Subject: Standard-size servo for next season

Hello,

We supply radio gear to a large maker of ready-to-run model cars and helicopters. They reopen our price every autumn, and the bought-in servo is now the dearest item in the set. We want one of our own: a standard-size radio-control servo, 30,000 a year. We can pay about €24 each in the first year and need some 3% off each year after that.

At 6 V it must give 0.71 N·m at stall, which is 3.6 kg on a 20 mm horn, and 0.24 N·m for long periods. Unloaded it should turn 60° in 0.11 s. It needs 60° of travel each way and at most 1° of free play at the horn, and it must follow quick, small corrections. Linkages jam, so it must stand a few seconds at stall and being driven against its end stops. The receiver gives 4.8 to 6 V, no more than 2 A, and the usual pulses, 50 a second.

It goes into existing trays:
- The cut-out is 20.5 x 41 mm in a 2 mm plate. The servo goes in from above with its lead attached.
- Four mounting holes lie at 10 x 49 mm. Our rubber mounts need 4.5 mm holes, open to the end by 2.5 mm slots.
- The output axis is 10 mm from the middle of the hole pattern.
- We have 30 mm of depth below the plate's top face and 20 mm above it, to the end of the output.
- Horns have the 25-tooth, 5.9 mm spline, need 3.5 mm of it free, and are held by an M3 screw.
- The plug is the J type: three sockets at 2.54 mm for 0.64 mm square pins, with a key rib. The receiver sits up to 200 mm away.

The servo should weigh no more than 65 g, since the helicopters carry several. They are used outdoors in dust and wet grass, but not under water.

Regards,
Purchasing, control systems

**Design reasoning**

**What the horn and the tray ask for**

The hard case is a jam: 0.71 N·m at the output, with 35 N pulling sideways on a 20 mm horn. The continuous case is 0.24 N·m. The tray sets the size. I make the body 20 x 40.5 mm, which leaves 0.5 mm in the cut-out each way, and take all draft inward. With 1.2 mm walls, the room inside is 17.6 x 38.1 mm.

**Motor and ratio**

A 17 mm motor is the widest that fits. It is 20 mm long: a 25 mm one would lift the gear deck to 29.5 mm and the ears, 2.5 mm above it on the top case, to 32 mm, past the 30 mm depth limit. I choose a coreless motor because rotor inertia counts at the horn by the ratio squared, about 33,600 times here, and an iron armature would blur small corrections.

The motor gives 5.6 mN·m at stall and 16,700 rpm. Its winding has 3.3 Ω, and lead and bridge add 0.15 Ω, so at stall it draws 6 / 3.45 = 1.74 A, inside the 2 A limit. At 183.3:1 and 91% a stage, the output gives 5.6 x 183.3 x 0.69 = 0.71 N·m and 91 rpm, or 0.11 s for 60° at full speed. Nothing is spare.

**Folding 183:1 into a 17.6 mm room**

The last wheel, 33 teeth of module 0.5, is 17.1 mm across and nearly fills the width. With an 11-tooth pinion that limits the last stage to 3:1. A three-stage train would then need 7.8:1 in each of the other two. Even a 10-tooth pinion of module 0.3, our finest hob, would need a wheel over 23 mm across. So there are four stages: 10:47, 12:52, 12:36 and 11:33.

Four stages in a row would put 38.75 mm between motor and output axes, more than the whole room. I fold them. Gears 1 and 3 turn one above the other on a centre pin. Gear 2 turns on a rear pin almost above the motor. The motor pinion is in the way there, so a tower on the deck covers it and carries the rear pin, and gear 2 has a hollow hub that runs over the tower like a bell.

**Teeth that survive a jam**

At stall the last mesh carries 0.71 / 0.00825 = 86 N. A moulded acetal wheel would see about 86 / (3.55 x 0.5 x 0.35) = 140 MPa at the tooth root, twice its yield. Steel teeth meet over 3.55 mm with a flank pressure of about 1,200 MPa at stall and 700 MPa at 0.24 N·m.

Pinions 1 to 3 and wheels 2 and 3 are 42CrMo4, cut from bar sold tempered to 33 HRC. Its flanks endure about 800 MPa and first yield at 1,500. Harder steel would last longer, but hardening after cutting moves the 2 mm bores and we cannot grind bores that small. The price speaks against it too. The first stage carries only 4 N and is brass. All these gears are turned and hobbed. The motor pinion is pressed onto its shaft. Pinions 1 to 3 are pressed into their wheels and run greased on hardened 100Cr6 pins ground to 1.995 mm.

**The output shaft**

The horn and the mesh together can load the upper bearing with 80 N, or the lower with 90 N when they push opposite ways. In either case the two bearings carry some 125 N in all. Plain 6 mm bushes with a friction of 0.15 would cost 0.15 x 125 N x 3 mm = 0.056 N·m, 8% of the torque. Two 6 x 10 x 3 mm ball bearings keep it. The lower one stands on a hollow spigot of the deck, inside the gear, which saves height.

The output gear is one piece of 16MnCr5: wheel, shaft, spline, stop lug and a slot for the sensor. Metal injection moulding forms all but the teeth, bores and bearing seats, and at 30,000 a year that should beat cutting each feature from bar. The teeth are hobbed, the part is case-hardened below the horn thread, the seats are ground, and nickel protects the exposed spline. The lug meets ribs in the top case at 95° each way, before the potentiometer's 200° track ends.

**Knowing where the horn is**

The potentiometer hangs under the deck on the output's axis, and its shaft rises through the spigot. Its flats are 2.2 mm wide, so 0.05 mm of slack in a plain slot would let it turn by more than 1°. A small acetal clip, sprung onto the flats, takes up that slack. An analog amplifier suits 50 pulses a second and needs no firmware to write or load.

**Three mouldings and their seals**

The case is PA6-GF30, injection moulded in three parts. It holds about 10 cm³ of material. In aluminium it would weigh some 13 g more, which takes 55 g to 68 g and over the limit, besides the machining.

The middle case carries motor, sensor and lower gear seats, and the top case carries the ears and upper seats. Brass bushes spread the centre pin's load in the plastic. Each joint has an O-ring of 0.6 mm cord in a space 0.46 mm high. Another ring, 5.8 x 0.8 mm, is squeezed 19% on the output shaft, and small rings lie under the screw heads.

The lead leaves low at the output end through a rubber grommet that stands out past the cut-out. So the servo goes in tilted, lead first, and a 2 mm chamfer on the far lower edge lets that end swing through.

**Wires**

Three 1.3 mm wires run as a ribbon about 270 mm to the plug. The motor's tags are soldered straight through the board. Three thin wires join the potentiometer to the board. They are long enough to solder beside the case and fold in under the sensor.

**Assembly and service**

Potentiometer and motor go into the middle case from below and are screwed fast. The board follows with its lead and grommet. From above come seal, pins, gear 1, gear 2, the output gear, and last gear 3, whose wheel overlaps the output wheel. Then the upper bearing, shaft seal and top case go on. Neutral is trimmed from below before the cover closes. Four 2 x 30 mm screws hold all three case parts, so the same screws open it for a gear change.

**Check against the brief**

- Stall torque 0.71 N·m: not shown; it rests on an assumed 91% a stage, with no margin for the shaft seal's drag. 0.11 s for 60°: missed from rest, as the motor's run-up comes on top. Both call for a stronger and faster motor, but 2 A leaves at most some 15% more power for the two together. If that cannot cover the run-up, a longer time must be agreed with the customer; to be tested.
- 0.24 N·m for long: tooth flanks met, 700 against 800 MPa; motor heating to be tested.
- A few seconds at stall: flanks stay below yield, but above their endurance, so long jams wear them. About 10 W goes into the motor; to be tested.
- End stops: about 45 MPa on the plastic ribs at stall torque, where moist PA6-GF30 bears some 100. A hit at full speed adds the rotor's energy; it is to be worked out and tested.
- Travel of 60° each way: the mechanism allows it, with stops at 95°. At an estimated 11 µs a degree it takes pulses from 0.86 to 2.18 ms, and pulses of 1 to 2 ms command only some 45°, so with the usual pulses it is missed. Resistors at both ends of the potentiometer's track must bring it to at most (2,000 - 1,520) / 60 = 8 µs a degree with every potentiometer, which widens the dead band at the horn by over a third; to be tested with the receiver. Pulse response and small corrections: to be tested. The servo IC's pins and timing must be confirmed before boards are ordered.
- Free play of 1°: not shown. The sum leaves 0.09°, but on an estimate, and only if the moulder can hold the seats. The backlashes give 0.30°, and pin play brings that to an estimated 0.5°. The moulded seats may each lie 0.04 mm off. If both err outward, the last mesh gains 0.41°, which makes 0.5 + 0.41 = 0.91° in all. With seats 0.055 mm off it would gain 0.56°, and the total would pass 1°. If they err inward it runs tight, in an estimated 3% of units at 0.055 mm and in fewer at 0.04 mm, which the final current test must find. The free play is to be measured at the horn on the first units, and the moulds may need correcting.
- Supply: met at stall, 1.74 A at 6 V for the motor. At 4.8 V torque and speed fall by about a fifth. A sudden reversal at full speed adds the motor's own voltage to the supply's and can briefly draw more than 2 A, nearly (6 + 6) / 3.45 = 3.5 A: missed. The amplifier needs a current limit between stall current and 2 A, with too little resistance to cost stall torque; it slows such reversals. To be tested.
- Cut-out: body met, 20 x 40.5 mm. Tilting in with the lead leaves an estimated 0.1 mm of length, which tolerances can use up, so the 2 mm chamfer must grow; to be tested.
- Holes, slots, spline, M3 thread and plug: met, with 4.5 mm holes at 10 x 49 mm, 2.5 mm slots, 25 teeth on 5.9 mm, 4 mm of spline free and three keyed sockets at 2.54 mm. Output axis: met, 10.1 mm from the middle.
- Depth 27 mm and height 16.4 mm from the tray's top face: met, against 30 and 20 mm.
- Lead: met, about 270 mm for 200 mm.
- Mass: met, 55 g of 65 g.
- Dust and splashes: to be tested; it is not waterproof.
- Price: not costed. Before release, quotes must be held against €24 and the 3% off each year. The moulded case, one-piece output gear, tempered bar and analog amplifier serve it.

**Next steps**

The model that follows does not yet have the resistors at the potentiometer's track, the current limit, the new motor or the larger chamfer.

1. Travel and supply: settle both circuits with the servo IC's data. Release waits for this.
2. Free play: agree the seats' 0.04 mm with the moulder, and work out the pins' and bearings' play. Release waits for this too, since the moulds depend on it.
3. Motor: get rotor inertia and winding limits from the maker, work out run-up, stop hit and heating, and choose the motor anew before release.

design.py (build123d, millimetres) builds the pieces and their assembly, and ends with product, the parts list, where each made piece names the folder of its shop programs. Its other words: bodies: what moves as one, the first standing still; joins: how the copies of a body hold; joints: a tree, each at 0 in the pose drawn; flexible: thin and springy; stops: copies that meet at the end of a range; couples: gears, screws, belts and cables; cables: drawn only; order: each copy with the way it comes from, and how far; show: about six seconds of the product at work; in_place: wound, tied or threaded where it sits; yearly: how many are made in a year; spec: the ratings, loads, sizes and flows of such a product; drives: what moves each axis; tools: tool points with their payload; tolerances: datums, sizes and fits that matter, by piece. Part 1 of 2:

FILE: design.py
"""Standard-size analog radio-control servo: coreless motor, four spur stages, ball-bearing output."""
from math import acos, cos, pi, radians, sin, tan

from build123d import *


# Case
CASE_W, CASE_L, CASE_H = 20.0, 40.5, 37.5  # nowhere more: it drops into the standard 20.5 x 41 cut-out
CASE_R, SEAM_CHAMFER = 1.5, 0.2
WALL = 1.2
DRAFT = 0.5
SEAM_Z = 24.5  # top case on middle case, and the top of the gear deck
BASE_Z = 2.8  # middle case on bottom cover
ROOM_W, ROOM_L, ROOM_R, INSIDE_R = CASE_W - 2 * WALL, CASE_L - 2 * WALL, 1.45, 0.4
LIP_PLAY, LIP_LEAD = 0.05, 0.3  # locating lips
LIP_W, LIP_L, LIP_R = ROOM_W - 2 * LIP_PLAY, ROOM_L - 2 * LIP_PLAY, ROOM_R - LIP_PLAY  # also what the case seals are stretched round
DECK_LIP_T, DECK_LIP_H, DECK_SIDE_LIP, DECK_END_LIP = 1.1, 1.1, (-15.3, 15.3), 10.0
SEAL_CORD, SEAL_GROOVE_W, SEAL_GROOVE_H = 0.6, 0.7, 0.46  # 3% stretch, 22% squeeze, 85% fill

# Top case
SHOULDER_Z, SHOULDER_R = 34.6, 0.7
CROWN_W, CROWN_FRONT, CROWN_REAR, CROWN_R = 17.8, 17.8, -13.7, 0.7
CROWN_FOOT_W, CROWN_FOOT_FRONT, CROWN_FOOT_REAR = 18.2, 19.0, -16.8
CROWN_EDGE_R = 0.25
GROOVE_W, GROOVE_Y, GROOVE_DEPTH = 0.9, -0.55, 0.4
TAB_D, TAB_GROOVE_D = 3.9, 5.4
LABEL_W, LABEL_L, LABEL_T, LABEL_R, LABEL_Y = 15.2, 9.6, 0.2, 0.5, -7.4
LABEL_MARGIN, LABEL_DEPTH = 0.4, 0.25
BOSS_FOOT_D, BOSS_TOP_D, BOSS_Z, BOSS_EDGE_R = 13.8, 11.4, 39.2, 0.4
BOSS_DISC_D, BOSS_DISC_Z = 10.4, 39.4
EAR_W, EAR_SPAN, EAR_T, EAR_Z, EAR_R, EAR_EDGE_R = 18.0, 54.8, 2.5, 27.0, 1.0, 0.25
MOUNT_X, MOUNT_Y = 10.0, 49.0  # standard servo bay: four holes, 10 x 49
MOUNT_D, MOUNT_SLOT, MOUNT_CHAMFER = 4.5, 2.5, 0.3
RIB_W, RIB_H, RIB_SPAN = 1.9, 0.8, 49.6
ROOF_Z = 36.1  # underside of the crown
LOFT_W, LOFT_FRONT, LOFT_REAR = 15.5, 16.9, -13.4  # room under the crown
LOFT_FOOT_W, LOFT_FOOT_FRONT, LOFT_FOOT_REAR = 15.7, 18.0, -16.3
BEARING_BOSS_D, BUSH_BOSS_D, PIN_BOSS_D, BOSS_RIB_T = 12.4, 5.6, 4.2, 1.4
STOP_RIB_T, STOP_RIB_FROM, STOP_RIB_Z = 2.8, 5.0, 32.4

# Gear train: module, pinion teeth, wheel teeth, backlash (all of it off the wheel)
STAGE_1 = (0.3, 10, 47, 0.04)  # module 0.3 is the finest hob
STAGE_2 = (0.3, 12, 52, 0.05)
STAGE_3 = (0.4, 12, 36, 0.03)
STAGE_4 = (0.5, 11, 33, 0.025)  # with room for the output gear's nickel
PRESSURE_ANGLE, SHIFT = 20, 0.4  # pinions are shifted out, wheels in


def centres(stage):
    return stage[0] * (stage[1] + stage[2]) / 2


def ratio(stage):
    return stage[2] / stage[1]


def pinion_of(stage):
    return stage[0], stage[1], SHIFT, 0


def wheel_of(stage):
    return stage[0], stage[2], -SHIFT, stage[3]


def tip_d(module, teeth, shift, backlash=0):
    return module * (teeth + 2 + 2 * shift)


# Axes, all on the long centre line
OUTPUT_Y = 10.1
CENTRE_Y = OUTPUT_Y - centres(STAGE_4)
REAR_Y = CENTRE_Y - centres(STAGE_3)
MOTOR_Y = CENTRE_Y - centres(STAGE_1)
SEAT_ZONE = 0.08  # position tolerance of the moulded seats; at 0.11 the output could have over a degree of free play
TRAVEL = 95  # each way from neutral to the stops

# Gear stack
END_PLAY, END_FLOAT = 0.05, 0.2  # under each gear; in all on each axis
PIN_SEAT_D, PIN_PLAY, PIN_CHAMFER = 2.0, 0.005, 0.2  # the pins are a push fit in the bushes and in the lid
PIN_D = PIN_SEAT_D - PIN_PLAY
PIN_RUN_D = 2.01  # gear bores; with the backlash, this leaves the output about half a degree of free play
KNURL_PRESS = 0.02  # straight knurls are drawn at their mean size; their crests are some 0.2 larger and bite into the moulded seat
PIN_WIRE_D, CENTRE_PIN_L, REAR_PIN_L, REAR_KNURL_L = 2.1, 13.2, 9.0, 2.4
TOWER_SEAT_D = PIN_WIRE_D - KNURL_PRESS
BUSH_D, BUSH_L, BUSH_FLANGE_D, BUSH_FLANGE_T = 3.5, 1.4, 4.5, 0.3
BRASS_PRESS, STEEL_PRESS, EDGE = 0.02, 0.025, 0.1  # ground h6 pilots in the wheels' H6 bores
WHEEL_1_T, PINION_1_L, PILOT_1_D = 1.2, 2.25, 3.0
WHEEL_2_T, PINION_2_L, PILOT_2_D, PILOT_2_L = 1.5, 2.7, 4.0, 1.85
HUB_D, HUB_H, BELL_D = 9.0, 5.5, 6.6
WHEEL_3_T, PINION_3_L, PILOT_3_D = 2.2, 4.0, 4.5
MOTOR_PINION_L, MOTOR_PINION_BORE = 1.85, 1.45  # pressed over the shaft's knurl, up to where that ends
GEAR_1_Z = SEAM_Z + BUSH_FLANGE_T + END_PLAY
GEAR_2_Z = 26.45
GEAR_3_Z = GEAR_1_Z + WHEEL_1_T + PINION_1_L + END_PLAY
WHEEL_3_Z = GEAR_3_Z + PINION_3_L
LID_BUSH_Z = WHEEL_3_Z + WHEEL_3_T + END_FLOAT - 2 * END_PLAY
TOWER_Z = GEAR_2_Z + HUB_H - PILOT_2_L - END_PLAY
REAR_PIN_Z = 27.4
REAR_BOSS_Z = GEAR_2_Z + HUB_H + PINION_2_L + END_FLOAT - END_PLAY

# Output gear; its own z = 0 is the underside of its skirt
OUTPUT_Z = 26.5
SKIRT_D, SKIRT_H, OUTPUT_FACE = 11.8, 1.6, 3.8
COLLAR_D, COLLAR_TOP = 6.7, 8.3
JOURNAL_TOP, OUTPUT_L = 12.9, 16.9
SPLINE_TEETH, SPLINE_D, SPLINE_ROOT_D = 25, 5.9, 5.3  # Futaba 25T horn spline
SPLINE_LAND = 0.2  # tip and root flats, as a share of the pitch
SPLINE_CHAMFER = 0.35
HORN_THREAD, HORN_THREAD_L, HORN_DRILL, HORN_DRILL_L = 3.0, 7.0, 2.5, 8.6  # M3 horn screw
BEARING_ID, BEARING_OD, BEARING_W = 6.0, 10.0, 3.0  # MR106ZZ
JOURNAL_D, SEAT_D = BEARING_ID, BEARING_OD - 0.01  # a push fit, j5, and a light press fit, N7
SPIGOT_D, LID_SEAT_D = BEARING_ID, BEARING_OD  # the standing rings are push fits in the case
INNER_RING_D, RELIEF_D, RELIEF_H = 7.0, 8.8, 0.2
UPPER_BEARING_Z = OUTPUT_Z + COLLAR_TOP
STOP_LUG_W, STOP_LUG_H, STOP_LUG_REACH = 2.0, 2.0, 7.0
KEY_L, KEY_W, KEY_T, KEY_R = 7.4, 4.2, 1.4, 0.2  # slot for the coupling
TIP_ROOM_D, TIP_ROOM_H, DRILL_POINT = 3.6, 0.6, 118  # drilled, over the potentiometer's shaft
TIP_ROOM_Z = BEARING_W + RELIEF_H + KEY_T + TIP_ROOM_H
COUPLING_L, JAW_T, JAW_FOOT_L, JAW_GRIP = 7.0, 0.8, 0.7, 0.1  # each jaw is sprung out by JAW_GRIP
SHAFT_SEAL_BORE, SHAFT_SEAL_CORD = 5.8, 0.8
SHAFT_SEAL_SEAT_D, SHAFT_SEAL_SEAT_H, SHAFT_HOLE_D = 7.3, 0.9, 6.2
JOURNAL_LEAD_L, JOURNAL_LEAD_ANGLE, JOURNAL_LEAD_R = 0.5, 20, 0.5  # ISO 3601-2 lead-in: it starts inside the shaft seal's bore
SEAT_LEAD_L, SEAT_LEAD_ANGLE = 0.3, 30  # the mouth of the seal's seat is wider than the ring on its journal
LAND_TOP = JOURNAL_TOP - JOURNAL_LEAD_L
JOURNAL_END_D = JOURNAL_D - 2 * JOURNAL_LEAD_L * tan(radians(JOURNAL_LEAD_ANGLE))
SEAT_MOUTH_D = SHAFT_SEAL_SEAT_D + 2 * SEAT_LEAD_L * tan(radians(SEAT_LEAD_ANGLE))

# Middle case
DECK_T = 1.5
DECK_Z = SEAM_Z - DECK_T
TOWER_D, TOWER_FLAT, PINION_ROOM_D, PINION_ROOM_Z = 6.2, 2.2, 4.2, 26.6
SPIGOT_FOOT_D = 6.9
CRADLE_T, CRADLE_H, CRADLE_FROM, CRADLE_TO = 1.1, 9.0, 4.6, 5.6
LEDGE_X, LEDGE_T, LEDGE_Y = 7.0, 0.9, 13.7
POT_BOSS_D, PILOT_PLAY = 4.2, 0.1

# Screws
SCREW_X, SCREW_Y = 14.7, 35.2
SCREW_D, SCREW_L, SCREW_HOLE_D, SCREW_PILOT_D, SCREW_PILOT_L = 2.0, 30.0, 2.2, 1.6, 9.0
SCREW_HEAD_D, SCREW_HEAD_H, SCREW_POINT = 3.8, 1.66, (0.4, 1.6)
LID_POST_D, POST_D = 3.4, 4.5
POT_SCREW_L = 7.0
MOTOR_SCREW_D, MOTOR_SCREW_L, MOTOR_SCREW_HOLE_D, MOTOR_SCREW_X = 1.6, 3.0, 1.8, 10.6
MOTOR_SCREW_HEAD_D, MOTOR_SCREW_HEAD_H, MOTOR_SCREW_POINT = 3.2, 1.3, (1.2, 0.2)
MOTOR_SCREW_SEAT_D, MOTOR_SCREW_SINK = 3.6, 0.1
SCREW_SEAL_CORD, SCREW_SEAL_SEAT_D, SCREW_SEAL_SEAT_H = 0.5, 3.2, 0.4

# Bottom cover, board and pad
FLOOR_T, COVER_CHAMFER, HEEL_CHAMFER = 1.2, 1.1, 2.0  # the heel swings through the cut-out once the lead is under the tray
RIM_T, RIM_H = 0.8, 1.2
COVER_LIP_H, COVER_SIDE_LIP, COVER_END_LIP = 2.5, (-5.5, 12.9), 8.0
HEAD_Z, HEAD_ROOM_D, HEAD_ROOM_WALL = 1.8, 4.3, 1.0
BOARD_W, BOARD_L, BOARD_T, BOARD_NOTCH_D = 15.7, 36.2, 0.8, 6.6
PAD_W, PAD_L, PAD_T, PAD_CORNER, PAD_Y = 10.0, 4.0, 1.5, 1.0, 13.2
TRIMMER_AT, TRIMMER_ROOM_D, TRIMMER_ROOM_H = (-4.4, 7.5), 5.6, 0.4
LEAD_PAD_Y, LEAD_PAD_PITCH, LEAD_HOLE_D = 14.0, 2.0, 0.8
POT_PAD_X, POT_PAD_PITCH, POT_HOLE_D = 6.6, 1.7, 0.6
TAG_HOLE_D = 1.2

# Coreless motor; its own z = 0 is its front face
MOTOR_D, MOTOR_L, CAN_T, FRONT_T = 17.0, 20.0, 0.8, 2.2
MOTOR_BOSS_D, MOTOR_BOSS_H = 5.0, 0.7
CAP_D, CAP_H, CAP_T = 15.4, 1.5, 1.0
MAGNET_D, MAGNET_L = 13.0, 12.5
COIL_OD, COIL_ID, COIL_L, COIL_DISC_T = 14.8, 13.4, 13.5, 1.0
COMMUTATOR_D, COMMUTATOR_L = 3.0, 2.2
SHAFT_D, SHAFT_OUT, SHAFT_PLAY = 1.5, 3.35, 0.04
# Only the knurl's ridges, an eighth of the girth, bite into the pinion: its rim sees 200 MPa, as from 0.006 of plain interference
RIDGES, RIDGE_W, RIDGE_ROOT_D = 6, 0.1, 1.35
TAG_D, TAG_L, TAG_X = 1.0, 1.3, 11.0
ANVIL_HOLE_D = 1.2
BOARD_Z = DECK_Z - MOTOR_L - BOARD_T

# Potentiometer; its own z = 0 is its front face
POT_W, POT_R, POT_H, POT_BUSH_D, POT_BUSH_H = 10.0, 1.0, 6.0, 4.2, 4.0
POT_LUG_Y, POT_LUG_W, POT_LUG_T = -7.2, 4.4, 1.0
POT_SHAFT_D, POT_SHAFT_L, POT_FLATS, POT_FLATS_L, POT_WIPER_D = 3.0, 8.3, 2.0, 2.0, 7.0
POT_TAG_X, POT_TAG_PITCH, POT_TAG_D, POT_TAG_L = 4.0, 2.5, 0.8, 2.0
COUPLING_Z = OUTPUT_Z + BEARING_W + RELIEF_H

# Lead, grommet, plug
WIRE_D, POT_WIRE_D = 1.3, 0.8
LEAD_Z, LEAD_RISE = 4.6, 50  # the wires' height in the wall, and their angle where they leave the board
NOTCH_W, NOTCH_Z, NOTCH_R, NOTCH_FLANK = 6.4, 5.95, 0.8, 10
NECK_PLAY, NECK_END_PLAY, BEAD_GRIP, BEAD_W, BEAD_AT = 0.3, 0.1, 0.15, 0.3, 0.2  # the neck fills 88% of what the wires leave of the notch
GROMMET_W, GROMMET_FLANGE_T, GROMMET_R, INNER_FLANGE_Z, OUTER_FLANGE_Z = 7.8, 1.0, 0.7, 7.0, 6.0
WIRE_GRIP_D, WIRE_WEB = 1.2, 0.5
POT_LOOP_X, POT_LOOP_R = -5.4, 2.6  # the fold in the potentiometer's 35 mm wires
NOSE_W, NOSE_H, NOSE_L, NOSE_TAPER = 5.8, 2.7, 2.2, 1
PLUG_W, PLUG_T, PLUG_L, PLUG_PITCH = 7.9, 2.6, 14.0, 2.54  # Futaba J plug for 0.64 square pins
PLUG_KEY_W, PLUG_KEY_T, PLUG_GRIP_L, PLUG_GRIP_W, PLUG_FIN_W, PLUG_FIN_L = 0.9, 0.9, 5.5, 0.5, 1.7, 2.5
CAVITY_W, CAVITY_L, PLUG_MOUTH = 1.8, 13.2, 0.9
WINDOW_W, WINDOW_L, WINDOW_AT, LATCH_L, LATCH_SLIT = 1.7, 1.6, 8.0, 3.0, 0.3
CONTACT_W, CONTACT_L, CONTACT_T = 1.7, 10.5, 0.2
PLUG_PLACE = Location((39.6, 50.4, 13.0), (-140, 18.5, -94.5))
TIE_W, TIE_T, TIE_SPAN, TIE_RISE, TIE_HEAD, TIE_TAIL = 2.5, 0.8, 7.4, 4.8, 3.6, 0.8
TIE_PLACE = Location((13.2, 41.8, 11.7), (0, 0, 38))

UP = (Align.CENTER, Align.CENTER, Align.MIN)
DOWN = (Align.CENTER, Align.CENTER, Align.MAX)
CUT = Mode.SUBTRACT


def level(z):
    return Plane.XY.offset(z)


def edges_at(part, z):
    return part.edges().filter_by_position(Axis.Z, z - 0.001, z + 0.001).filter_by(lambda e: e.bounding_box().size.Z < 0.001)


def tooth_outline(module, teeth, shift, backlash):
    """Involute spur teeth, 2.25 modules deep, the first on +X."""
    base = module * teeth / 2 * cos(radians(PRESSURE_ANGLE))
    tip = tip_d(module, teeth, shift) / 2
    root = tip - 2.25 * module
    start = max(base, root)
    thickness = module * (pi / 2 + 2 * shift * tan(radians(PRESSURE_ANGLE))) - backlash

    def involute(a):
        return tan(a) - a

    def flank(r, tooth, side):
        half = thickness / (module * teeth) + involute(radians(PRESSURE_ANGLE)) - involute(acos(base / max(r, start)))
        turn = 2 * pi * tooth / teeth + side * half
        return r * cos(turn), r * sin(turn)

    middle = start + 0.4 * (tip - start)
    edges = []
    for k in range(teeth):
        for side in (-1, 1):
            edges.append(Edge.make_three_point_arc(flank(start, k, side), flank(middle, k, side), flank(tip, k, side)))
            if start > root:
                edges.append(Edge.make_line(flank(root, k, side), flank(start, k, side)))
        edges.append(Edge.make_line(flank(tip, k, -1), flank(tip, k, 1)))
        edges.append(Edge.make_line(flank(root, k, 1), flank(root, k + 1, -1)))
    return Face(Wire(edges))


def spline_corners():
    """The horn spline's straight-sided serrations."""
    tooth = [(-SPLINE_LAND / 2, SPLINE_D), (SPLINE_LAND / 2, SPLINE_D), ((1 - SPLINE_LAND) / 2, SPLINE_ROOT_D), ((1 + SPLINE_LAND) / 2, SPLINE_ROOT_D)]
    return [(dia / 2 * cos(2 * pi * (k + at) / SPLINE_TEETH), dia / 2 * sin(2 * pi * (k + at) / SPLINE_TEETH)) for k in range(SPLINE_TEETH) for at, dia in tooth]


def crown_outline(width, front, rear, z):
    with BuildSketch(level(z)) as outline:
        with Locations((0, (front + rear) / 2)):
            RectangleRounded(width, front - rear, CROWN_R)
    return outline.sketch


def seal_groove(z):
    with BuildSketch(level(z)) as groove:
        RectangleRounded(LIP_W + 2 * SEAL_GROOVE_W, LIP_L + 2 * SEAL_GROOVE_W, LIP_R + SEAL_GROOVE_W)
        RectangleRounded(LIP_W, LIP_L, LIP_R, mode=CUT)
    return groove.sketch


def lips(z, thickness, height, side, end_length, ends):
    """Locating lips with a lead-in: along both sides from y to y, and across the given ends."""
    with BuildPart() as strips:
        with BuildSketch(level(z)):
            with Locations((0, sum(side) / 2)), GridLocations(LIP_W - thickness, 0, 2, 1):
                Rectangle(thickness, side[1] - side[0])
            with Locations(*[(0, end * (LIP_L - thickness) / 2) for end in ends]):
                Rectangle(end_length, thickness)
        extrude(amount=height, taper=DRAFT)
        outer = edges_at(strips, z + height).filter_by(
            lambda e: abs(e.center().X) > LIP_W / 2 - EDGE or abs(e.center().Y) > LIP_L / 2 - EDGE)
        chamfer(outer, LIP_LEAD)
    return strips.part


def notch_outline(foot, grow=0.0):
    """The grommet's notch about the lead's middle, from the height foot up, and larger by grow at its flanks and top."""
    width = NOTCH_W + 2 * grow - 2 * (foot - BASE_Z) * tan(radians(NOTCH_FLANK))
    with BuildSketch() as outline:
        with Locations((0, foot - LEAD_Z)):
            Trapezoid(width, NOTCH_Z + grow - foot, 90 - NOTCH_FLANK, align=(Align.CENTER, Align.MIN))
        fillet(outline.vertices().group_by(Axis.Y)[-1], NOTCH_R + grow)
    return outline.sketch


def drafted(d, length):
    """The other end of a round of diameter d that narrows by the draft."""
    return d - 2 * length * tan(radians(DRAFT))


# ---------------------------------------------------------------- case

def gear_room():
    """The hollow of the top case."""
    ceiling = SHOULDER_Z - WALL
    with BuildPart() as room:
        with BuildSketch(level(SEAM_Z)):
            RectangleRounded(ROOM_W, ROOM_L, ROOM_R)
        extrude(amount=ceiling - SEAM_Z, taper=DRAFT)
        fillet(edges_at(room, ceiling), INSIDE_R)
        loft([crown_outline(LOFT_FOOT_W, LOFT_FOOT_FRONT, LOFT_FOOT_REAR, ceiling), crown_outline(LOFT_W, LOFT_FRONT, LOFT_REAR, ROOF_Z)])
        fillet(edges_at(room, ROOF_Z), INSIDE_R)
        # screw posts, filled into the corners
        for x in (-1, 1):
            for y in (-1, 1):
                with BuildSketch(level(SEAM_Z)):
                    with Locations((x * (SCREW_X - LID_POST_D + CASE_W) / 2, y * (SCREW_Y - LID_POST_D + CASE_W) / 2)):
                        RectangleRounded(CASE_W, CASE_W, LID_POST_D / 2)
                extrude(amount=ROOF_Z - SEAM_Z, taper=-DRAFT, mode=CUT)
        # bosses for the upper bearing, the pin bush and the rear pin
        with BuildSketch(level(UPPER_BEARING_Z)):
            with Locations((0, OUTPUT_Y)):
                Circle(BEARING_BOSS_D / 2)
                Rectangle(BOSS_RIB_T, BEARING_OD, align=(Align.CENTER, Align.MIN))
        extrude(amount=ROOF_Z - UPPER_BEARING_Z, mode=CUT)
        with Locations((0, CENTRE_Y, LID_BUSH_Z + BUSH_FLANGE_T)):
            Cylinder(BUSH_BOSS_D / 2, BUSH_L, align=UP, mode=CUT)
        with Locations((0, REAR_Y, REAR_BOSS_Z)):
            Cylinder(PIN_BOSS_D / 2, ROOF_Z - REAR_BOSS_Z, align=UP, mode=CUT)
        # ribs that the stop lug meets flat on
        with BuildSketch(level(STOP_RIB_Z)):
            for side in (-1, 1):
                with Locations(Location((0, OUTPUT_Y), 90 + side * TRAVEL)), Locations((STOP_RIB_FROM, side * (STOP_LUG_W + STOP_RIB_T) / 2)):
                    Rectangle(CASE_W / 2, STOP_RIB_T, align=(Align.MIN, Align.CENTER))
        extrude(amount=ROOF_Z - STOP_RIB_Z, mode=CUT)
        # seats of bearing and shaft seal
        with BuildSketch(Plane.XZ.offset(-OUTPUT_Y)):
            seat = UPPER_BEARING_Z + BEARING_W + END_FLOAT
            Polygon((0, UPPER_BEARING_Z), (LID_SEAT_D / 2 + LIP_LEAD, UPPER_BEARING_Z), (LID_SEAT_D / 2, UPPER_BEARING_Z + LIP_LEAD),
                    (LID_SEAT_D / 2, seat), (SEAT_MOUTH_D / 2, seat), (SHAFT_SEAL_SEAT_D / 2, seat + SEAT_LEAD_L),
                    (SHAFT_SEAL_SEAT_D / 2, seat + SHAFT_SEAL_SEAT_H), (SHAFT_HOLE_D / 2, seat + SHAFT_SEAL_SEAT_H),
                    (SHAFT_HOLE_D / 2, BOSS_DISC_Z), (0, BOSS_DISC_Z), align=None)
        revolve(axis=Axis((0, OUTPUT_Y, 0), (0, 0, 1)))
        # seats of pin bush and rear pin, and the screws' pilot holes
        with Locations((0, CENTRE_Y, LID_BUSH_Z + BUSH_FLANGE_T)):
            Cylinder(BUSH_D / 2, BUSH_L + EDGE, align=UP)
            Cone(BUSH_D / 2 + PIN_CHAMFER, BUSH_D / 2, PIN_CHAMFER, align=UP)
        with Locations((0, REAR_Y, REAR_BOSS_Z)):
            Cylinder(PIN_SEAT_D / 2, REAR_PIN_Z + REAR_PIN_L + END_FLOAT - REAR_BOSS_Z, align=UP)
            Cone(PIN_SEAT_D / 2 + LIP_LEAD, PIN_SEAT_D / 2, LIP_LEAD, align=UP)
        with Locations(level(SEAM_Z)), GridLocations(SCREW_X, SCREW_Y, 2, 2):
            Cone(drafted(SCREW_PILOT_D, -SCREW_PILOT_L / 2) / 2, drafted(SCREW_PILOT_D, SCREW_PILOT_L / 2) / 2, SCREW_PILOT_L, align=UP)
    return room.part


def ears():
    """Both ears as one plate, with their open holes and ribs."""
    face = EAR_Z + EAR_T
    with BuildPart() as plate:
        with BuildSketch(level(EAR_Z)):
            RectangleRounded(EAR_W, EAR_SPAN, EAR_R)
        extrude(amount=EAR_T)
        fillet(edges_at(plate, face), EAR_EDGE_R)
        with BuildSketch(level(EAR_Z)):
            with GridLocations(MOUNT_X, MOUNT_Y, 2, 2):
                Circle(MOUNT_D / 2)
            with GridLocations(MOUNT_X, EAR_SPAN, 2, 2):
                Rectangle(MOUNT_SLOT, EAR_SPAN - MOUNT_Y)
        extrude(amount=EAR_T, mode=CUT)
        with Locations(level(face)), GridLocations(MOUNT_X, MOUNT_Y, 2, 2):
            Cone(MOUNT_D / 2 - MOUNT_CHAMFER, MOUNT_D / 2 + MOUNT_CHAMFER, 2 * MOUNT_CHAMFER, align=DOWN, mode=CUT)
        with BuildSketch(level(face)):
            SlotOverall(RIB_SPAN, RIB_W, rotation=90)
        extrude(amount=RIB_H)
        fillet(edges_at(plate, face + RIB_H), EAR_EDGE_R)
    return plate.part


def make_top_case():
    with BuildPart() as case:
        # walls up to the shoulder
        with BuildSketch(level(EAR_Z)) as plan:
            RectangleRounded(CASE_W, CASE_L, CASE_R)
        extrude(amount=SHOULDER_Z - EAR_Z, taper=DRAFT)
        fillet(edges_at(case, SHOULDER_Z), SHOULDER_R)
        extrude(plan.sketch, amount=SEAM_Z - EAR_Z)
        chamfer(edges_at(case, SEAM_Z), SEAM_CHAMFER)
        # crown, sloping down to the ledge at the motor end
        loft([crown_outline(CROWN_FOOT_W, CROWN_FOOT_FRONT, CROWN_FOOT_REAR, SHOULDER_Z), crown_outline(CROWN_W, CROWN_FRONT, CROWN_REAR, CASE_H)])
        fillet(edges_at(case, CASE_H), CROWN_EDGE_R)
        # groove across the crown, bowed round the tab over the centre pin
        with BuildSketch(level(CASE_H)):
            with Locations((0, GROOVE_Y)):
                Rectangle(CASE_W, GROOVE_W + 2 * CROWN_R)
                with GridLocations(0, GROOVE_W + CROWN_W, 1, 2):
                    RectangleRounded(CROWN_FOOT_W - EDGE, CROWN_W, CROWN_R, mode=CUT)
            with Locations((0, CENTRE_Y)):
                Circle(TAB_GROOVE_D / 2, arc_size=180, align=None)
                Circle(TAB_D / 2, mode=CUT)
        extrude(amount=-GROOVE_DEPTH, mode=CUT)
        # label recess
        with BuildSketch(level(CASE_H)):
            with Locations((0, LABEL_Y)):
                RectangleRounded(LABEL_W + 2 * LABEL_MARGIN, LABEL_L + 2 * LABEL_MARGIN, LABEL_R)
        extrude(amount=-LABEL_DEPTH, mode=CUT)
        # output boss
        with Locations((0, OUTPUT_Y, CASE_H)):
            Cone(BOSS_FOOT_D / 2, BOSS_TOP_D / 2, BOSS_Z - CASE_H, align=UP)
            fillet(edges_at(case, BOSS_Z), BOSS_EDGE_R)
            Cylinder(BOSS_DISC_D / 2, BOSS_DISC_Z - CASE_H, align=UP)
        add(ears())
        add(gear_room(), mode=CUT)
    return case.part


def motor_room():
    """The hollow of the middle case, open below."""
    post_z, rim_z, board_top = BASE_Z + SEAL_GROOVE_H, BASE_Z + RIM_H, BOARD_Z + BOARD_T
    with BuildPart() as room:
        with BuildSketch(level(BASE_Z)):
            RectangleRounded(ROOM_W, ROOM_L, ROOM_R)
        extrude(amount=DECK_Z - BASE_Z, taper=DRAFT)
        fillet(edges_at(room, DECK_Z), INSIDE_R)
        # screw posts, filled into the corners
        foot = drafted(POST_D, DECK_Z - post_z)
        for x in (-1, 1):
            for y in (-1, 1):
                with BuildSketch(level(post_z)):
                    with Locations((x * (SCREW_X - foot + CASE_W) / 2, y * (SCREW_Y - foot + CASE_W) / 2)):
                        RectangleRounded(CASE_W, CASE_W, foot / 2)
                extrude(amount=DECK_Z - post_z, taper=-DRAFT, mode=CUT)
            # a ledge on each side wall, with a toe inside the rim that holds the board down
            with BuildSketch(level(rim_z + EDGE)):
                with Locations((x * (LEDGE_X + CASE_W / 2) / 2, LEDGE_Y)):
                    Rectangle(CASE_W / 2 - LEDGE_X, LEDGE_T)
            extrude(amount=DECK_Z - rim_z - EDGE, taper=-DRAFT, mode=CUT)
            with Locations((x * (LEDGE_X + BOARD_W / 2) / 2, LEDGE_Y, board_top)):
                Box(BOARD_W / 2 - LEDGE_X, LEDGE_T, rim_z + EDGE - board_top, align=UP, mode=CUT)
        # cradle round the motor
        with BuildPart(mode=CUT):
            bore = MOTOR_D + 2 * LIP_PLAY
            with Locations((0, MOTOR_Y, DECK_Z)):
                Cone(drafted(bore + 2 * CRADLE_T, CRADLE_H) / 2, bore / 2 + CRADLE_T, CRADLE_H, align=DOWN)
            with BuildSketch(level(DECK_Z)):
                with Locations((0, MOTOR_Y)):
                    Rectangle(CASE_W, 2 * CRADLE_TO)
            extrude(amount=-CRADLE_H, taper=DRAFT)
            with Locations((0, MOTOR_Y, DECK_Z)):
                Cone(drafted(bore, -CRADLE_H) / 2, bore / 2, CRADLE_H, align=DOWN, mode=CUT)
            split(bisect_by=Plane((0, MOTOR_Y + CRADLE_FROM, DECK_Z), z_dir=(0, 1, tan(radians(DRAFT)))))
        # boss for the potentiometer's lug, tied to the cradle
        boss_h = POT_H - POT_LUG_T
        with BuildSketch(level(DECK_Z)):
            with Locations((0, OUTPUT_Y + POT_LUG_Y)):
                Circle(POT_BOSS_D / 2)
                Rectangle(POT_BOSS_D, OUTPUT_Y + POT_LUG_Y - MOTOR_Y - (MOTOR_D + CRADLE_T) / 2, align=(Align.CENTER, Align.MAX))
        extrude(amount=-boss_h, taper=DRAFT, mode=CUT)
        with Locations((0, OUTPUT_Y + POT_LUG_Y, DECK_Z - boss_h)):
            Cylinder(SCREW_PILOT_D / 2, boss_h + DECK_T, align=UP)
        # through the deck: motor boss (a push fit, which sets the first mesh) and pinion, potentiometer bush
        with Locations((0, MOTOR_Y, DECK_Z)):
            Cylinder(MOTOR_BOSS_D / 2, MOTOR_BOSS_H + PILOT_PLAY, align=UP)
            Cone(MOTOR_BOSS_D / 2 + EDGE, MOTOR_BOSS_D / 2, EDGE, align=UP)
            Cone(PINION_ROOM_D / 2, drafted(PINION_ROOM_D, PINION_ROOM_Z - DECK_Z) / 2, PINION_ROOM_Z - DECK_Z, align=UP)
        with Locations((0, OUTPUT_Y, DECK_Z)):
            spigot_h = OUTPUT_Z + BEARING_W - EDGE - DECK_Z
            mouth = drafted(POT_BUSH_D + PILOT_PLAY, -POT_BUSH_H)
            Cone(mouth / 2, drafted(mouth, spigot_h) / 2, spigot_h, align=UP)
            Cone(POT_BUSH_D / 2 + LIP_LEAD, POT_BUSH_D / 2, LIP_LEAD, align=UP)
        # notch for the grommet
        extrude(Plane.XZ.offset(EDGE - ROOM_L / 2) * Pos(0, LEAD_Z) * notch_outline(BASE_Z), amount=-2 * WALL)
    return room.part


def screw_ways(end):
    """Each screw's way through the middle case, from its waist under the deck to the face at z = end, where it is wider."""
    with BuildPart() as ways:
        with BuildSketch(level(DECK_Z)):
            with GridLocations(SCREW_X, SCREW_Y, 2, 2):
                Circle(SCREW_HOLE_D / 2)
        extrude(amount=end - DECK_Z, taper=-DRAFT)
    return ways.part


def make_middle_case():
    with BuildPart() as case:
        with BuildSketch(level(BASE_Z)):
            RectangleRounded(CASE_W, CASE_L, CASE_R)
        extrude(amount=SEAM_Z - BASE_Z, taper=DRAFT)
        # a closed groove round the deck holds the upper seal while the lid goes on
        extrude(seal_groove(SEAM_Z), amount=-SEAL_GROOVE_H, mode=CUT)
        add(lips(SEAM_Z, DECK_LIP_T, DECK_LIP_H, DECK_SIDE_LIP, DECK_END_LIP, (-1, 1)))
        # tower over the motor pinion: carries the rear pin, flat toward gear 1
        with BuildSketch(level(SEAM_Z)):
            with Locations((0, REAR_Y)):
                Circle(TOWER_D / 2)
            with Locations((0, REAR_Y + TOWER_FLAT)):
                Rectangle(TOWER_D, TOWER_D, align=(Align.CENTER, Align.MIN), mode=CUT)
        extrude(amount=TOWER_Z - SEAM_Z, taper=DRAFT)
        with Locations((0, REAR_Y, TOWER_Z)):
            Cylinder(TOWER_SEAT_D / 2, TOWER_Z - REAR_PIN_Z, align=DOWN, mode=CUT)
            Cone(TOWER_SEAT_D / 2, TOWER_SEAT_D / 2 + PIN_CHAMFER, PIN_CHAMFER, align=DOWN, mode=CUT)
        # hollow spigot for the lower bearing
        spigot_z = OUTPUT_Z + BEARING_W - EDGE
        with Locations((0, OUTPUT_Y, SEAM_Z)):
            Cylinder(SPIGOT_FOOT_D / 2, OUTPUT_Z - SEAM_Z, align=UP)
            Cylinder(SPIGOT_D / 2, spigot_z - SEAM_Z, align=UP)
        chamfer(edges_at(case, spigot_z), LIP_LEAD)
        # holes for pin bush, motor screws and case screws
        with Locations((0, CENTRE_Y, SEAM_Z)):
            Cylinder(BUSH_D / 2, DECK_T, align=DOWN, mode=CUT)
            Cone(BUSH_D / 2, BUSH_D / 2 + PIN_CHAMFER, PIN_CHAMFER, align=DOWN, mode=CUT)
        with Locations((0, MOTOR_Y, SEAM_Z)), GridLocations(MOTOR_SCREW_X, 0, 2, 1):
            Cylinder(MOTOR_SCREW_HOLE_D / 2, DECK_T, align=DOWN, mode=CUT)
            Cylinder(MOTOR_SCREW_SEAT_D / 2, MOTOR_SCREW_SINK, align=DOWN, mode=CUT)
        for end in (BASE_Z, SEAM_Z):
            add(screw_ways(end), mode=CUT)
        add(motor_room(), mode=CUT)
        extrude(seal_groove(BASE_Z), amount=SEAL_GROOVE_H, mode=CUT)
    return case.part


def board_tray():
    """The hollow of the bottom cover."""
    with BuildPart() as tray:
        with BuildSketch(level(FLOOR_T)):
            Rectangle(LIP_W - 2 * RIM_T, LIP_L - 2 * RIM_T)
            with GridLocations(SCREW_X, SCREW_Y, 2, 2):
                Circle(HEAD_ROOM_D / 2 + HEAD_ROOM_WALL, mode=CUT)
        extrude(amount=BASE_Z + RIM_H - FLOOR_T)
        fillet(edges_at(tray, FLOOR_T), INSIDE_R)
        with Locations((*TRIMMER_AT, FLOOR_T)):
            Cylinder(TRIMMER_ROOM_D / 2, TRIMMER_ROOM_H, align=DOWN)
    return tray.part


def make_bottom_cover():
    with BuildPart() as cover:
        with BuildSketch():
            RectangleRounded(CASE_W, CASE_L, CASE_R)
        extrude(amount=BASE_Z)
        chamfer(edges_at(cover, 0), COVER_CHAMFER)
        with BuildSketch(Plane.YZ):
            with Locations((-CASE_L / 2, 0)):
                Polygon((0, 0), (HEEL_CHAMFER, 0), (0, HEEL_CHAMFER), align=None)
        extrude(amount=CASE_W / 2, both=True, mode=CUT)
        # unbroken rim for the lower seal, as low as the seal where the screw posts and the grommet stand on it
        with BuildSketch(level(BASE_Z)):
            RectangleRounded(LIP_W, LIP_L, LIP_R)
        extrude(amount=RIM_H)
        with BuildSketch(level(BASE_Z + SEAL_GROOVE_H)):
            with GridLocations(SCREW_X - POST_D + CASE_W, SCREW_Y - POST_D + CASE_W, 2, 2):
                RectangleRounded(CASE_W, CASE_W, POST_D / 2)
            with Locations((0, LIP_L / 2)):
                Rectangle(GROMMET_W + 2 * EDGE, 2 * WALL)
        extrude(amount=RIM_H, mode=CUT)
        add(board_tray(), mode=CUT)
        # tall lips stiffen the sides and key the cover: the wrong way round, they stand on the motor's can
        add(lips(BASE_Z + RIM_H, RIM_T, COVER_LIP_H, COVER_SIDE_LIP, COVER_END_LIP, (-1,)))
        # open corners for the screw heads, with seats for their seals
        with BuildSketch():
            with GridLocations(SCREW_X - HEAD_ROOM_D + CASE_W, SCREW_Y - HEAD_ROOM_D + CASE_W, 2, 2):
                RectangleRounded(CASE_W, CASE_W, HEAD_ROOM_D / 2)
        extrude(amount=HEAD_Z, mode=CUT)
        with Locations(level(HEAD_Z)), GridLocations(SCREW_X, SCREW_Y, 2, 2):
            Cylinder(SCREW_HOLE_D / 2, BASE_Z + SEAL_GROOVE_H - HEAD_Z, align=UP, mode=CUT)
            Cylinder(SCREW_SEAL_SEAT_D / 2, SCREW_SEAL_SEAT_H, align=UP, mode=CUT)
    return cover.part


def make_label():
    with BuildPart() as label:
        with BuildSketch():
            RectangleRounded(LABEL_W, LABEL_L, LABEL_R)
        extrude(amount=LABEL_T)
    return label.part


# ---------------------------------------------------------------- gear train

def make_output_gear():
    wheel_top = SKIRT_H + OUTPUT_FACE
    with BuildPart() as gear:
        # spline, with a lead-in for the horn; its teeth run out in the journal's lead-in
        with BuildSketch(level(LAND_TOP)):
            Polygon(*spline_corners(), align=None)
        extrude(amount=OUTPUT_L - LAND_TOP)
        with Locations((0, 0, OUTPUT_L)):
            end = SPLINE_D / 2 - SPLINE_CHAMFER
            Cone(end + OUTPUT_L - LAND_TOP, end, OUTPUT_L - LAND_TOP, align=DOWN, mode=Mode.INTERSECT)
        # skirt, collar and journal, with a rounded lead-in for the shaft seal and the upper bearing
        with BuildSketch(Plane.XZ) as profile:
            Polygon((0, 0), (SKIRT_D / 2, 0), (SKIRT_D / 2, wheel_top), (COLLAR_D / 2, wheel_top), (COLLAR_D / 2, COLLAR_TOP),
                    (JOURNAL_D / 2, COLLAR_TOP), (JOURNAL_D / 2, LAND_TOP), (JOURNAL_END_D / 2, JOURNAL_TOP), (0, JOURNAL_TOP), align=None)
            fillet(profile.vertices().group_by(Axis.Y)[-2], JOURNAL_LEAD_R)
        revolve(axis=Axis.Z)
        extrude(level(SKIRT_H) * tooth_outline(*wheel_of(STAGE_4)), amount=OUTPUT_FACE, dir=(0, 0, 1))
        # stop lug, from the collar out
        with BuildSketch(level(wheel_top)):
            RectangleRounded(STOP_LUG_REACH, STOP_LUG_W, KEY_R, align=(Align.MIN, Align.CENTER))
        extrude(amount=STOP_LUG_H)
        # seat of the lower bearing, relieved over its inner ring
        Cylinder(SEAT_D / 2, BEARING_W, align=UP, mode=CUT)
        Cone(SEAT_D / 2 + LIP_LEAD, SEAT_D / 2, LIP_LEAD, align=UP, mode=CUT)
        Cylinder(RELIEF_D / 2, BEARING_W + RELIEF_H, align=UP, mode=CUT)
        # slot for the coupling, across the stop lug's line, and room for the shaft's end
        with BuildSketch(level(BEARING_W + RELIEF_H)):
            RectangleRounded(KEY_W, KEY_L, KEY_R)
        extrude(amount=KEY_T, mode=CUT)
        Cylinder(TIP_ROOM_D / 2, TIP_ROOM_Z, align=UP, mode=CUT)
        with Locations((0, 0, TIP_ROOM_Z)):
            Cone(TIP_ROOM_D / 2, 0, TIP_ROOM_D / 2 / tan(radians(DRILL_POINT / 2)), align=UP, mode=CUT)
        # thread for the horn screw
        with Locations((0, 0, OUTPUT_L)):
            Cylinder(HORN_THREAD / 2, HORN_THREAD_L, align=DOWN, mode=CUT)
            Cylinder(HORN_DRILL / 2, HORN_DRILL_L, align=DOWN, mode=CUT)
    return gear.part


def mouths(builder, d):
    """Both ends of the bore of diameter d."""
    return builder.edges().filter_by(GeomType.CIRCLE).filter_by(lambda e: e.is_closed and e.radius < d / 2 + 0.001)


def plain_wheel(stage, thickness, bore):
    with BuildPart() as wheel:
        extrude(tooth_outline(*wheel_of(stage)), amount=thickness, dir=(0, 0, 1))
        Hole(bore / 2)
        chamfer(mouths(wheel, bore), EDGE)
    return wheel.part


def piloted_pinion(stage, length, pilot_d, pilot_l, press):
    """Teeth above z = 0; the pilot below is pressed into the wheel."""
    with BuildPart() as pinion:
        Cylinder((pilot_d + press) / 2, pilot_l, align=DOWN)
        chamfer(edges_at(pinion, -pilot_l), EDGE)
        extrude(tooth_outline(*pinion_of(stage)), amount=length, dir=(0, 0, 1))
        Hole(PIN_RUN_D / 2)
        chamfer(mouths(pinion, PIN_RUN_D), EDGE)
    return pinion.part


def make_wheel_1():
    return plain_wheel(STAGE_1, WHEEL_1_T, PILOT_1_D)


def make_pinion_1():
    return piloted_pinion(STAGE_2, PINION_1_L, PILOT_1_D, WHEEL_1_T, BRASS_PRESS)


def make_wheel_2():
    """Its tall hub is a bell over the deck's tower."""
    with BuildPart() as wheel:
        extrude(tooth_outline(*wheel_of(STAGE_2)), amount=WHEEL_2_T, dir=(0, 0, 1))
        Cylinder(HUB_D / 2, HUB_H, align=UP)
        chamfer(edges_at(wheel, HUB_H), LIP_LEAD)
        Cylinder(BELL_D / 2, HUB_H - PILOT_2_L, align=UP, mode=CUT)
        with Locations((0, 0, HUB_H)):
            CounterSinkHole(PILOT_2_D / 2, PILOT_2_D / 2 + EDGE, counter_sink_angle=90)
    return wheel.part


def make_pinion_2():
    return piloted_pinion(STAGE_3, PINION_2_L, PILOT_2_D, PILOT_2_L, STEEL_PRESS)


def make_wheel_3():
    return plain_wheel(STAGE_3, WHEEL_3_T, PILOT_3_D)


def make_pinion_3():
    return piloted_pinion(STAGE_4, PINION_3_L, PILOT_3_D, WHEEL_3_T, STEEL_PRESS)


def make_motor_pinion():
    with BuildPart() as pinion:
        extrude(tooth_outline(*pinion_of(STAGE_1)), amount=MOTOR_PINION_L, dir=(0, 0, 1))
        Hole(MOTOR_PINION_BORE / 2)
        chamfer(mouths(pinion, MOTOR_PINION_BORE), EDGE)
    return pinion.part


def make_centre_pin():
    with BuildPart() as pin:
        Cylinder(PIN_D / 2, CENTRE_PIN_L, align=UP)
        chamfer(pin.edges().filter_by(GeomType.CIRCLE), PIN_CHAMFER)
    return pin.part


def make_rear_pin():
    """Its foot is straight-knurled."""
    with BuildPart() as pin:
        Cylinder(PIN_WIRE_D / 2, REAR_KNURL_L, align=UP)
        Cylinder(PIN_D / 2, REAR_PIN_L, align=UP)
        chamfer(edges_at(pin, 0) + edges_at(pin, REAR_PIN_L), PIN_CHAMFER)
    return pin.part


def make_pin_bush():
    """The flange stands on z = 0 and is a gear's thrust face; the body is straight-knurled."""
    with BuildPart() as bush:
        Cylinder((BUSH_D + KNURL_PRESS) / 2, BUSH_L, align=DOWN)
        chamfer(edges_at(bush, -BUSH_L), PIN_CHAMFER)
        Cylinder(BUSH_FLANGE_D / 2, BUSH_FLANGE_T, align=UP)
        with Locations((0, 0, BUSH_FLANGE_T)):
            CounterSinkHole(PIN_SEAT_D / 2, PIN_SEAT_D / 2 + LIP_LEAD, counter_sink_angle=90)
    return bush.part


def make_coupling():
    """A spring clip without play: the shaft's flats bow its two jaws out, and their feet bear on the slot's walls."""
    gap = POT_FLATS - 2 * JAW_GRIP
    with BuildPart() as coupling:
        with BuildSketch():
            Rectangle(COUPLING_L, gap + 2 * JAW_T)
            with GridLocations(COUPLING_L - JAW_FOOT_L, 0, 2, 1):
                Rectangle(JAW_FOOT_L, KEY_W)
            with Locations((JAW_T - COUPLING_L / 2, 0)):
                RectangleRounded(COUPLING_L, gap, INSIDE_R, align=(Align.MIN, Align.CENTER), mode=CUT)
        extrude(amount=KEY_T)
        # lead-ins for the slot and for the shaft
        chamfer(edges_at(coupling, KEY_T).filter_by(lambda e: abs(e.center().Y) > KEY_W / 2 - EDGE), LIP_LEAD)
        with BuildSketch(Plane.YZ):
            Trapezoid(gap + 2 * LIP_LEAD, LIP_LEAD, 45, align=(Align.CENTER, Align.MIN))
        extrude(amount=TIP_ROOM_D / 2, both=True, mode=CUT)
    return coupling.part


def make_inner_ring():
    with BuildPart() as ring:
        Cylinder(INNER_RING_D / 2, BEARING_W, align=UP)
        Hole(BEARING_ID / 2)
        chamfer(ring.edges().filter_by(GeomType.CIRCLE).sort_by(SortBy.RADIUS)[:2], EDGE)
    return ring.part


def make_outer_ring():
    """With its balls and shields, which stand back from the faces."""
    with BuildPart() as ring:
        Cylinder(BEARING_OD / 2, BEARING_W, align=UP)
        chamfer(ring.edges().filter_by(GeomType.CIRCLE), EDGE)
        Hole((INNER_RING_D + SHAFT_PLAY) / 2)
        with Locations((0, 0, 0), (0, 0, BEARING_W)):
            Cylinder(RELIEF_D / 2, 2 * EDGE, mode=CUT)
    return ring.part


# ---------------------------------------------------------------- electrics

def make_motor_stator():
    """Can, front plate with its sleeve bearings and tubular magnet, and the brush cap with two tags."""
    with BuildPart() as stator:
        Cylinder(MOTOR_D / 2, MOTOR_L - CAP_H, align=DOWN)
        chamfer(edges_at(stator, 0), LIP_LEAD)
        Cylinder(CAP_D / 2, MOTOR_L, align=DOWN)
        Cylinder(MOTOR_BOSS_D / 2, MOTOR_BOSS_H, align=UP)
        chamfer(edges_at(stator, MOTOR_BOSS_H), PIN_CHAMFER)
        with Locations((0, 0, -FRONT_T)):
            Cylinder(MOTOR_D / 2 - CAN_T, MOTOR_L - FRONT_T - CAP_H - CAP_T, align=DOWN, mode=CUT)
            Cylinder(MAGNET_D / 2 - CAP_T, MOTOR_L - FRONT_T - CAP_T, align=DOWN, mode=CUT)
            Cylinder(MAGNET_D / 2, MAGNET_L, align=DOWN)
        with Locations((0, 0, MOTOR_BOSS_H)):
            Hole((SHAFT_D + SHAFT_PLAY) / 2, MOTOR_BOSS_H + FRONT_T + MAGNET_L)
        with GridLocations(MOTOR_SCREW_X, 0, 2, 1):
            Cylinder(MOTOR_SCREW_D / 2, FRONT_T - EDGE, align=DOWN, mode=CUT)
        with Locations((0, 0, -MOTOR_L)):
            with GridLocations(TAG_X, 0, 2, 1):
                Cylinder(TAG_D / 2, TAG_L, align=DOWN)
            # an anvil backs the shaft through here while the pinion is pressed on
            Cylinder(ANVIL_HOLE_D / 2, CAP_T, align=UP, mode=CUT)
    return stator.part

def make_motor_rotor():
    """Shaft, self-supporting cup winding and commutator."""
    rim = -FRONT_T - LIP_LEAD
    with BuildPart() as rotor:
        with Locations((0, 0, rim)):
            Cylinder(COIL_OD / 2, COIL_L, align=DOWN)
            Cylinder(COIL_ID / 2, COIL_L - COIL_DISC_T, align=DOWN, mode=CUT)
        with Locations((0, 0, rim - COIL_L)):
            Cylinder(COMMUTATOR_D / 2, COMMUTATOR_L, align=DOWN)
        with Locations((0, 0, SHAFT_OUT)):
            Cylinder(SHAFT_D / 2, SHAFT_OUT + MOTOR_L - CAP_T - END_PLAY, align=DOWN)
        chamfer(edges_at(rotor, SHAFT_OUT), EDGE)
        # straight knurl for the pinion, its crests ground with the shaft
        with BuildSketch(level(SHAFT_OUT)):
            Circle(SHAFT_D)
            Circle(RIDGE_ROOT_D / 2, mode=CUT)
            with PolarLocations(SHAFT_D / 2, RIDGES):
                Rectangle(SHAFT_D / 2, RIDGE_W, mode=CUT)
        extrude(amount=-MOTOR_PINION_L, mode=CUT)
    return rotor.part


def make_pot_body():
    with BuildPart() as body:
        with BuildSketch():
            RectangleRounded(POT_W, POT_W, POT_R)
        extrude(amount=-POT_H)
        Cylinder(POT_BUSH_D / 2, POT_BUSH_H, align=UP)
        chamfer(edges_at(body, POT_BUSH_H), PIN_CHAMFER)
        # mounting lug and three solder tags
        with BuildSketch(level(-POT_H)):
            with Locations((0, POT_LUG_Y / 2)):
                SlotCenterToCenter(-POT_LUG_Y, POT_LUG_W, rotation=90)
            with Locations((0, POT_LUG_Y)):
                Circle(SCREW_HOLE_D / 2, mode=CUT)
        extrude(amount=POT_LUG_T)
        with Locations((POT_TAG_X, 0, -POT_H)), GridLocations(0, POT_TAG_PITCH, 1, 3):
            Cylinder(POT_TAG_D / 2, POT_TAG_L, align=DOWN)
        # room for shaft and wiper
        Cylinder((POT_SHAFT_D + SHAFT_PLAY) / 2, 2 * POT_BUSH_H, mode=CUT)
        with Locations((0, 0, -POT_H / 2)):
            Cylinder(POT_WIPER_D / 2 + EDGE, POT_H / 2 + 2 * END_PLAY, mode=CUT)
    return body.part


def make_pot_shaft():
    with BuildPart() as shaft:
        with Locations((0, 0, -POT_H / 2)):
            Cylinder(POT_WIPER_D / 2, POT_H / 2)
            Cylinder(POT_SHAFT_D / 2, POT_H / 2 + POT_SHAFT_L, align=UP)
        chamfer(edges_at(shaft, POT_SHAFT_L), PIN_CHAMFER)
        with Locations(level(POT_SHAFT_L)), GridLocations(0, POT_FLATS + POT_SHAFT_D, 1, 2):
            Box(POT_SHAFT_D, POT_SHAFT_D, POT_FLATS_L, align=DOWN, mode=CUT)
    return shaft.part


def board_outline():
    with BuildSketch() as outline:
        Rectangle(BOARD_W, BOARD_L)
        with GridLocations(SCREW_X, SCREW_Y, 2, 2):
            Circle(BOARD_NOTCH_D / 2, mode=CUT)
    return outline.sketch


def make_board():
    with BuildPart() as board:
        extrude(board_outline(), amount=BOARD_T)
        with Locations((0, MOTOR_Y)), GridLocations(TAG_X, 0, 2, 1):
            Hole(TAG_HOLE_D / 2)
        with Locations((0, LEAD_PAD_Y)), GridLocations(LEAD_PAD_PITCH, 0, 3, 1):
            Hole(LEAD_HOLE_D / 2)
        with Locations((POT_PAD_X, OUTPUT_Y)), GridLocations(0, POT_PAD_PITCH, 1, 3):
            Hole(POT_HOLE_D / 2)
    return board.part


def make_pad():
    """Covers the lead's solder joints, and holds that end of the board against its ledges."""
    with BuildPart() as pad:
        with BuildSketch() as outline:
            Rectangle(PAD_W, PAD_L)
            chamfer(outline.vertices(), PAD_CORNER)
        extrude(amount=PAD_T)
    return pad.part


def ribbon_way():
    """Grips and seals the three wires, which are joined by webs."""
    with BuildSketch() as way:
        with GridLocations(WIRE_D, 0, 3, 1):
            Circle(WIRE_GRIP_D / 2)
        Rectangle(2 * WIRE_D, WIRE_WEB)
    return way.sketch


def make_grommet():
    """Its own z runs out along the lead from the wall's inner face; y is up from the lead's middle."""
    foot, inside, outside = BASE_Z + SEAL_GROOVE_H, -NECK_END_PLAY, WALL + NECK_END_PLAY
    with BuildPart() as grommet:
        # the neck stands on the case seal and is smaller than the notch; only its bead is squeezed, and spreads into that room
        extrude(level(inside) * notch_outline(foot, -NECK_PLAY), amount=outside - inside)
        extrude(level(BEAD_AT) * notch_outline(foot, BEAD_GRIP), amount=BEAD_W)
        # a flange on each side of the wall
        for start, low, high in ((inside - GROMMET_FLANGE_T, foot, INNER_FLANGE_Z), (outside, BASE_Z, OUTER_FLANGE_Z)):
            with BuildSketch(level(start)):
                with Locations((0, low - LEAD_Z)):
                    RectangleRounded(GROMMET_W, high - low, GROMMET_R, align=(Align.CENTER, Align.MIN))
            extrude(amount=GROMMET_FLANGE_T)
        # strain relief
        with BuildSketch(level(outside + GROMMET_FLANGE_T)):
            RectangleRounded(NOSE_W, NOSE_H, WIRE_D)
        extrude(amount=NOSE_L, taper=NOSE_TAPER)
        extrude(level(inside - GROMMET_FLANGE_T) * ribbon_way(), amount=2 * GROMMET_FLANGE_T + outside - inside + NOSE_L, mode=CUT)
    return grommet.part


def make_plug_housing():
    """Wires enter at z = 0; the key rib is on the signal side, +X, and the latches on +Y."""
    with BuildPart() as plug:
        Box(PLUG_W, PLUG_T, PLUG_L, align=UP)
        chamfer(edges_at(plug, PLUG_L), LIP_LEAD)
        # grip, wider at the wire end
        with BuildSketch(Plane.XZ):
            Polygon((-PLUG_W / 2 - PLUG_GRIP_W, 0), (PLUG_W / 2 + PLUG_FIN_W, 0), (PLUG_W / 2, PLUG_FIN_L), (PLUG_W / 2, PLUG_GRIP_L),
                    (-PLUG_W / 2 - PLUG_GRIP_W, PLUG_GRIP_L), align=None)
        extrude(amount=PLUG_T / 2, both=True)
        with Locations((PLUG_W / 2, PLUG_T / 2, 0)):
            Box(PLUG_KEY_W, PLUG_KEY_T, PLUG_L - PLUG_KEY_W, align=(Align.MIN, Align.MAX, Align.MIN))
        # cavities, pin mouths, and a window and latch over each contact
        with GridLocations(PLUG_PITCH, 0, 3, 1):
            Box(CAVITY_W, CAVITY_W, CAVITY_L, align=UP, mode=CUT)
            Box(PLUG_MOUTH, PLUG_MOUTH, PLUG_L, align=UP, mode=CUT)
            with Locations((0, PLUG_T / 2, WINDOW_AT)):
                Box(WINDOW_W, PLUG_T / 2, WINDOW_L, align=UP, mode=CUT)
                with GridLocations(WINDOW_W - LATCH_SLIT, 0, 2, 1):
                    Box(LATCH_SLIT, PLUG_T / 2, LATCH_L, align=DOWN, mode=CUT)
    return plug.part


def make_contact():
    """Crimp barrel and socket box, with a barb behind the housing's latch."""
    with BuildPart() as contact:
        with Locations((0, 0, CAVITY_L)):
            Box(CONTACT_W, CONTACT_W, CONTACT_L, align=DOWN)
            Box(CONTACT_W - 2 * CONTACT_T, CONTACT_W - 2 * CONTACT_T, CONTACT_L, align=DOWN, mode=CUT)
        with BuildSketch(Plane.YZ):
            Polygon((CONTACT_W / 2, WINDOW_AT + END_PLAY), (PLUG_T / 2 - EDGE, WINDOW_AT + END_PLAY), (CONTACT_W / 2, WINDOW_AT + WINDOW_L), align=None)
        extrude(amount=WINDOW_W / 2 - LATCH_SLIT, both=True)
    return contact.part


def make_cable_tie():
    """Only bundles the lead, which runs along X."""
    with BuildPart() as tie:
        with BuildSketch(Plane.YZ):
            RectangleRounded(TIE_SPAN + 2 * TIE_T, TIE_RISE + 2 * TIE_T, WIRE_D + TIE_T)
            RectangleRounded(TIE_SPAN, TIE_RISE, WIRE_D, mode=CUT)
        extrude(amount=TIE_W / 2, both=True)
        # ratchet head and the cut tail
        with Locations((0, -(TIE_SPAN + TIE_HEAD + TIE_T / 2) / 2, -TIE_RISE / 3)):
            head = Box(TIE_HEAD, TIE_HEAD, TIE_HEAD, mode=Mode.PRIVATE)
            Box(TIE_W, TIE_HEAD / 2 + TIE_TAIL, TIE_T, align=(Align.CENTER, Align.MAX, Align.CENTER))
        add(head.fillet(TIE_T / 2, head.edges()))
    return tie.part


# ---------------------------------------------------------------- seals and screws

def o_ring(bore, cord):
    with BuildPart() as ring:
        Torus((bore + cord) / 2, cord / 2)
    return ring.part


def make_shaft_seal():
    return o_ring(SHAFT_SEAL_BORE, SHAFT_SEAL_CORD)


def make_screw_seal():
    return o_ring(SCREW_D, SCREW_SEAL_CORD)


def case_seal():
    """An O-ring as it lies stretched in the groove round a case joint."""
    with BuildPart() as seal:
        with BuildSketch(mode=Mode.PRIVATE) as path:
            RectangleRounded(LIP_W + SEAL_CORD, LIP_L + SEAL_CORD, LIP_R + SEAL_CORD / 2)
        line = path.wire()
        with BuildSketch(Plane(line @ 0, z_dir=line % 0)):
            Circle(SEAL_CORD / 2)
        sweep(path=line)
    return seal.part


def make_upper_seal():
    return case_seal()


def make_lower_seal():
    return case_seal()


def pan_screw(d, length, head_d, head_h, point_d, point_l):
    with BuildPart() as screw:
        with BuildSketch(Plane.XZ):
            Polygon((0, -length), (point_d / 2, -length), (d / 2, point_l - length), (d / 2, 0), (head_d / 2, 0), (head_d / 2, head_h), (0, head_h), align=None)
        revolve(axis=Axis.Z)
        fillet(edges_at(screw, head_h), head_h / 2)
        # cross recess
        with BuildSketch(level(head_h)):
            Rectangle(head_d / 2, d / 5)
            Rectangle(d / 5, head_d / 2)
        extrude(amount=-head_h / 2, mode=CUT)
    return screw.part


def make_case_screw():
    return pan_screw(SCREW_D, SCREW_L, SCREW_HEAD_D, SCREW_HEAD_H, *SCREW_POINT)


def make_pot_screw():
    return pan_screw(SCREW_D, POT_SCREW_L, SCREW_HEAD_D, SCREW_HEAD_H, *SCREW_POINT)


def make_motor_screw():
    return pan_screw(MOTOR_SCREW_D, MOTOR_SCREW_L, MOTOR_SCREW_HEAD_D, MOTOR_SCREW_HEAD_H, *MOTOR_SCREW_POINT)


# ---------------------------------------------------------------- wiring

# Which way the ribbon's white edge points
FLAT, LEANING, UPRIGHT = (-1, 0, 0), (-0.45, 0.55, 0.7), (-0.15, 0.2, 1)


def through_tie(strand):
    return (TIE_PLACE * Pos(0, (strand + 0.2) * WIRE_D, WIRE_D)).position, UPRIGHT
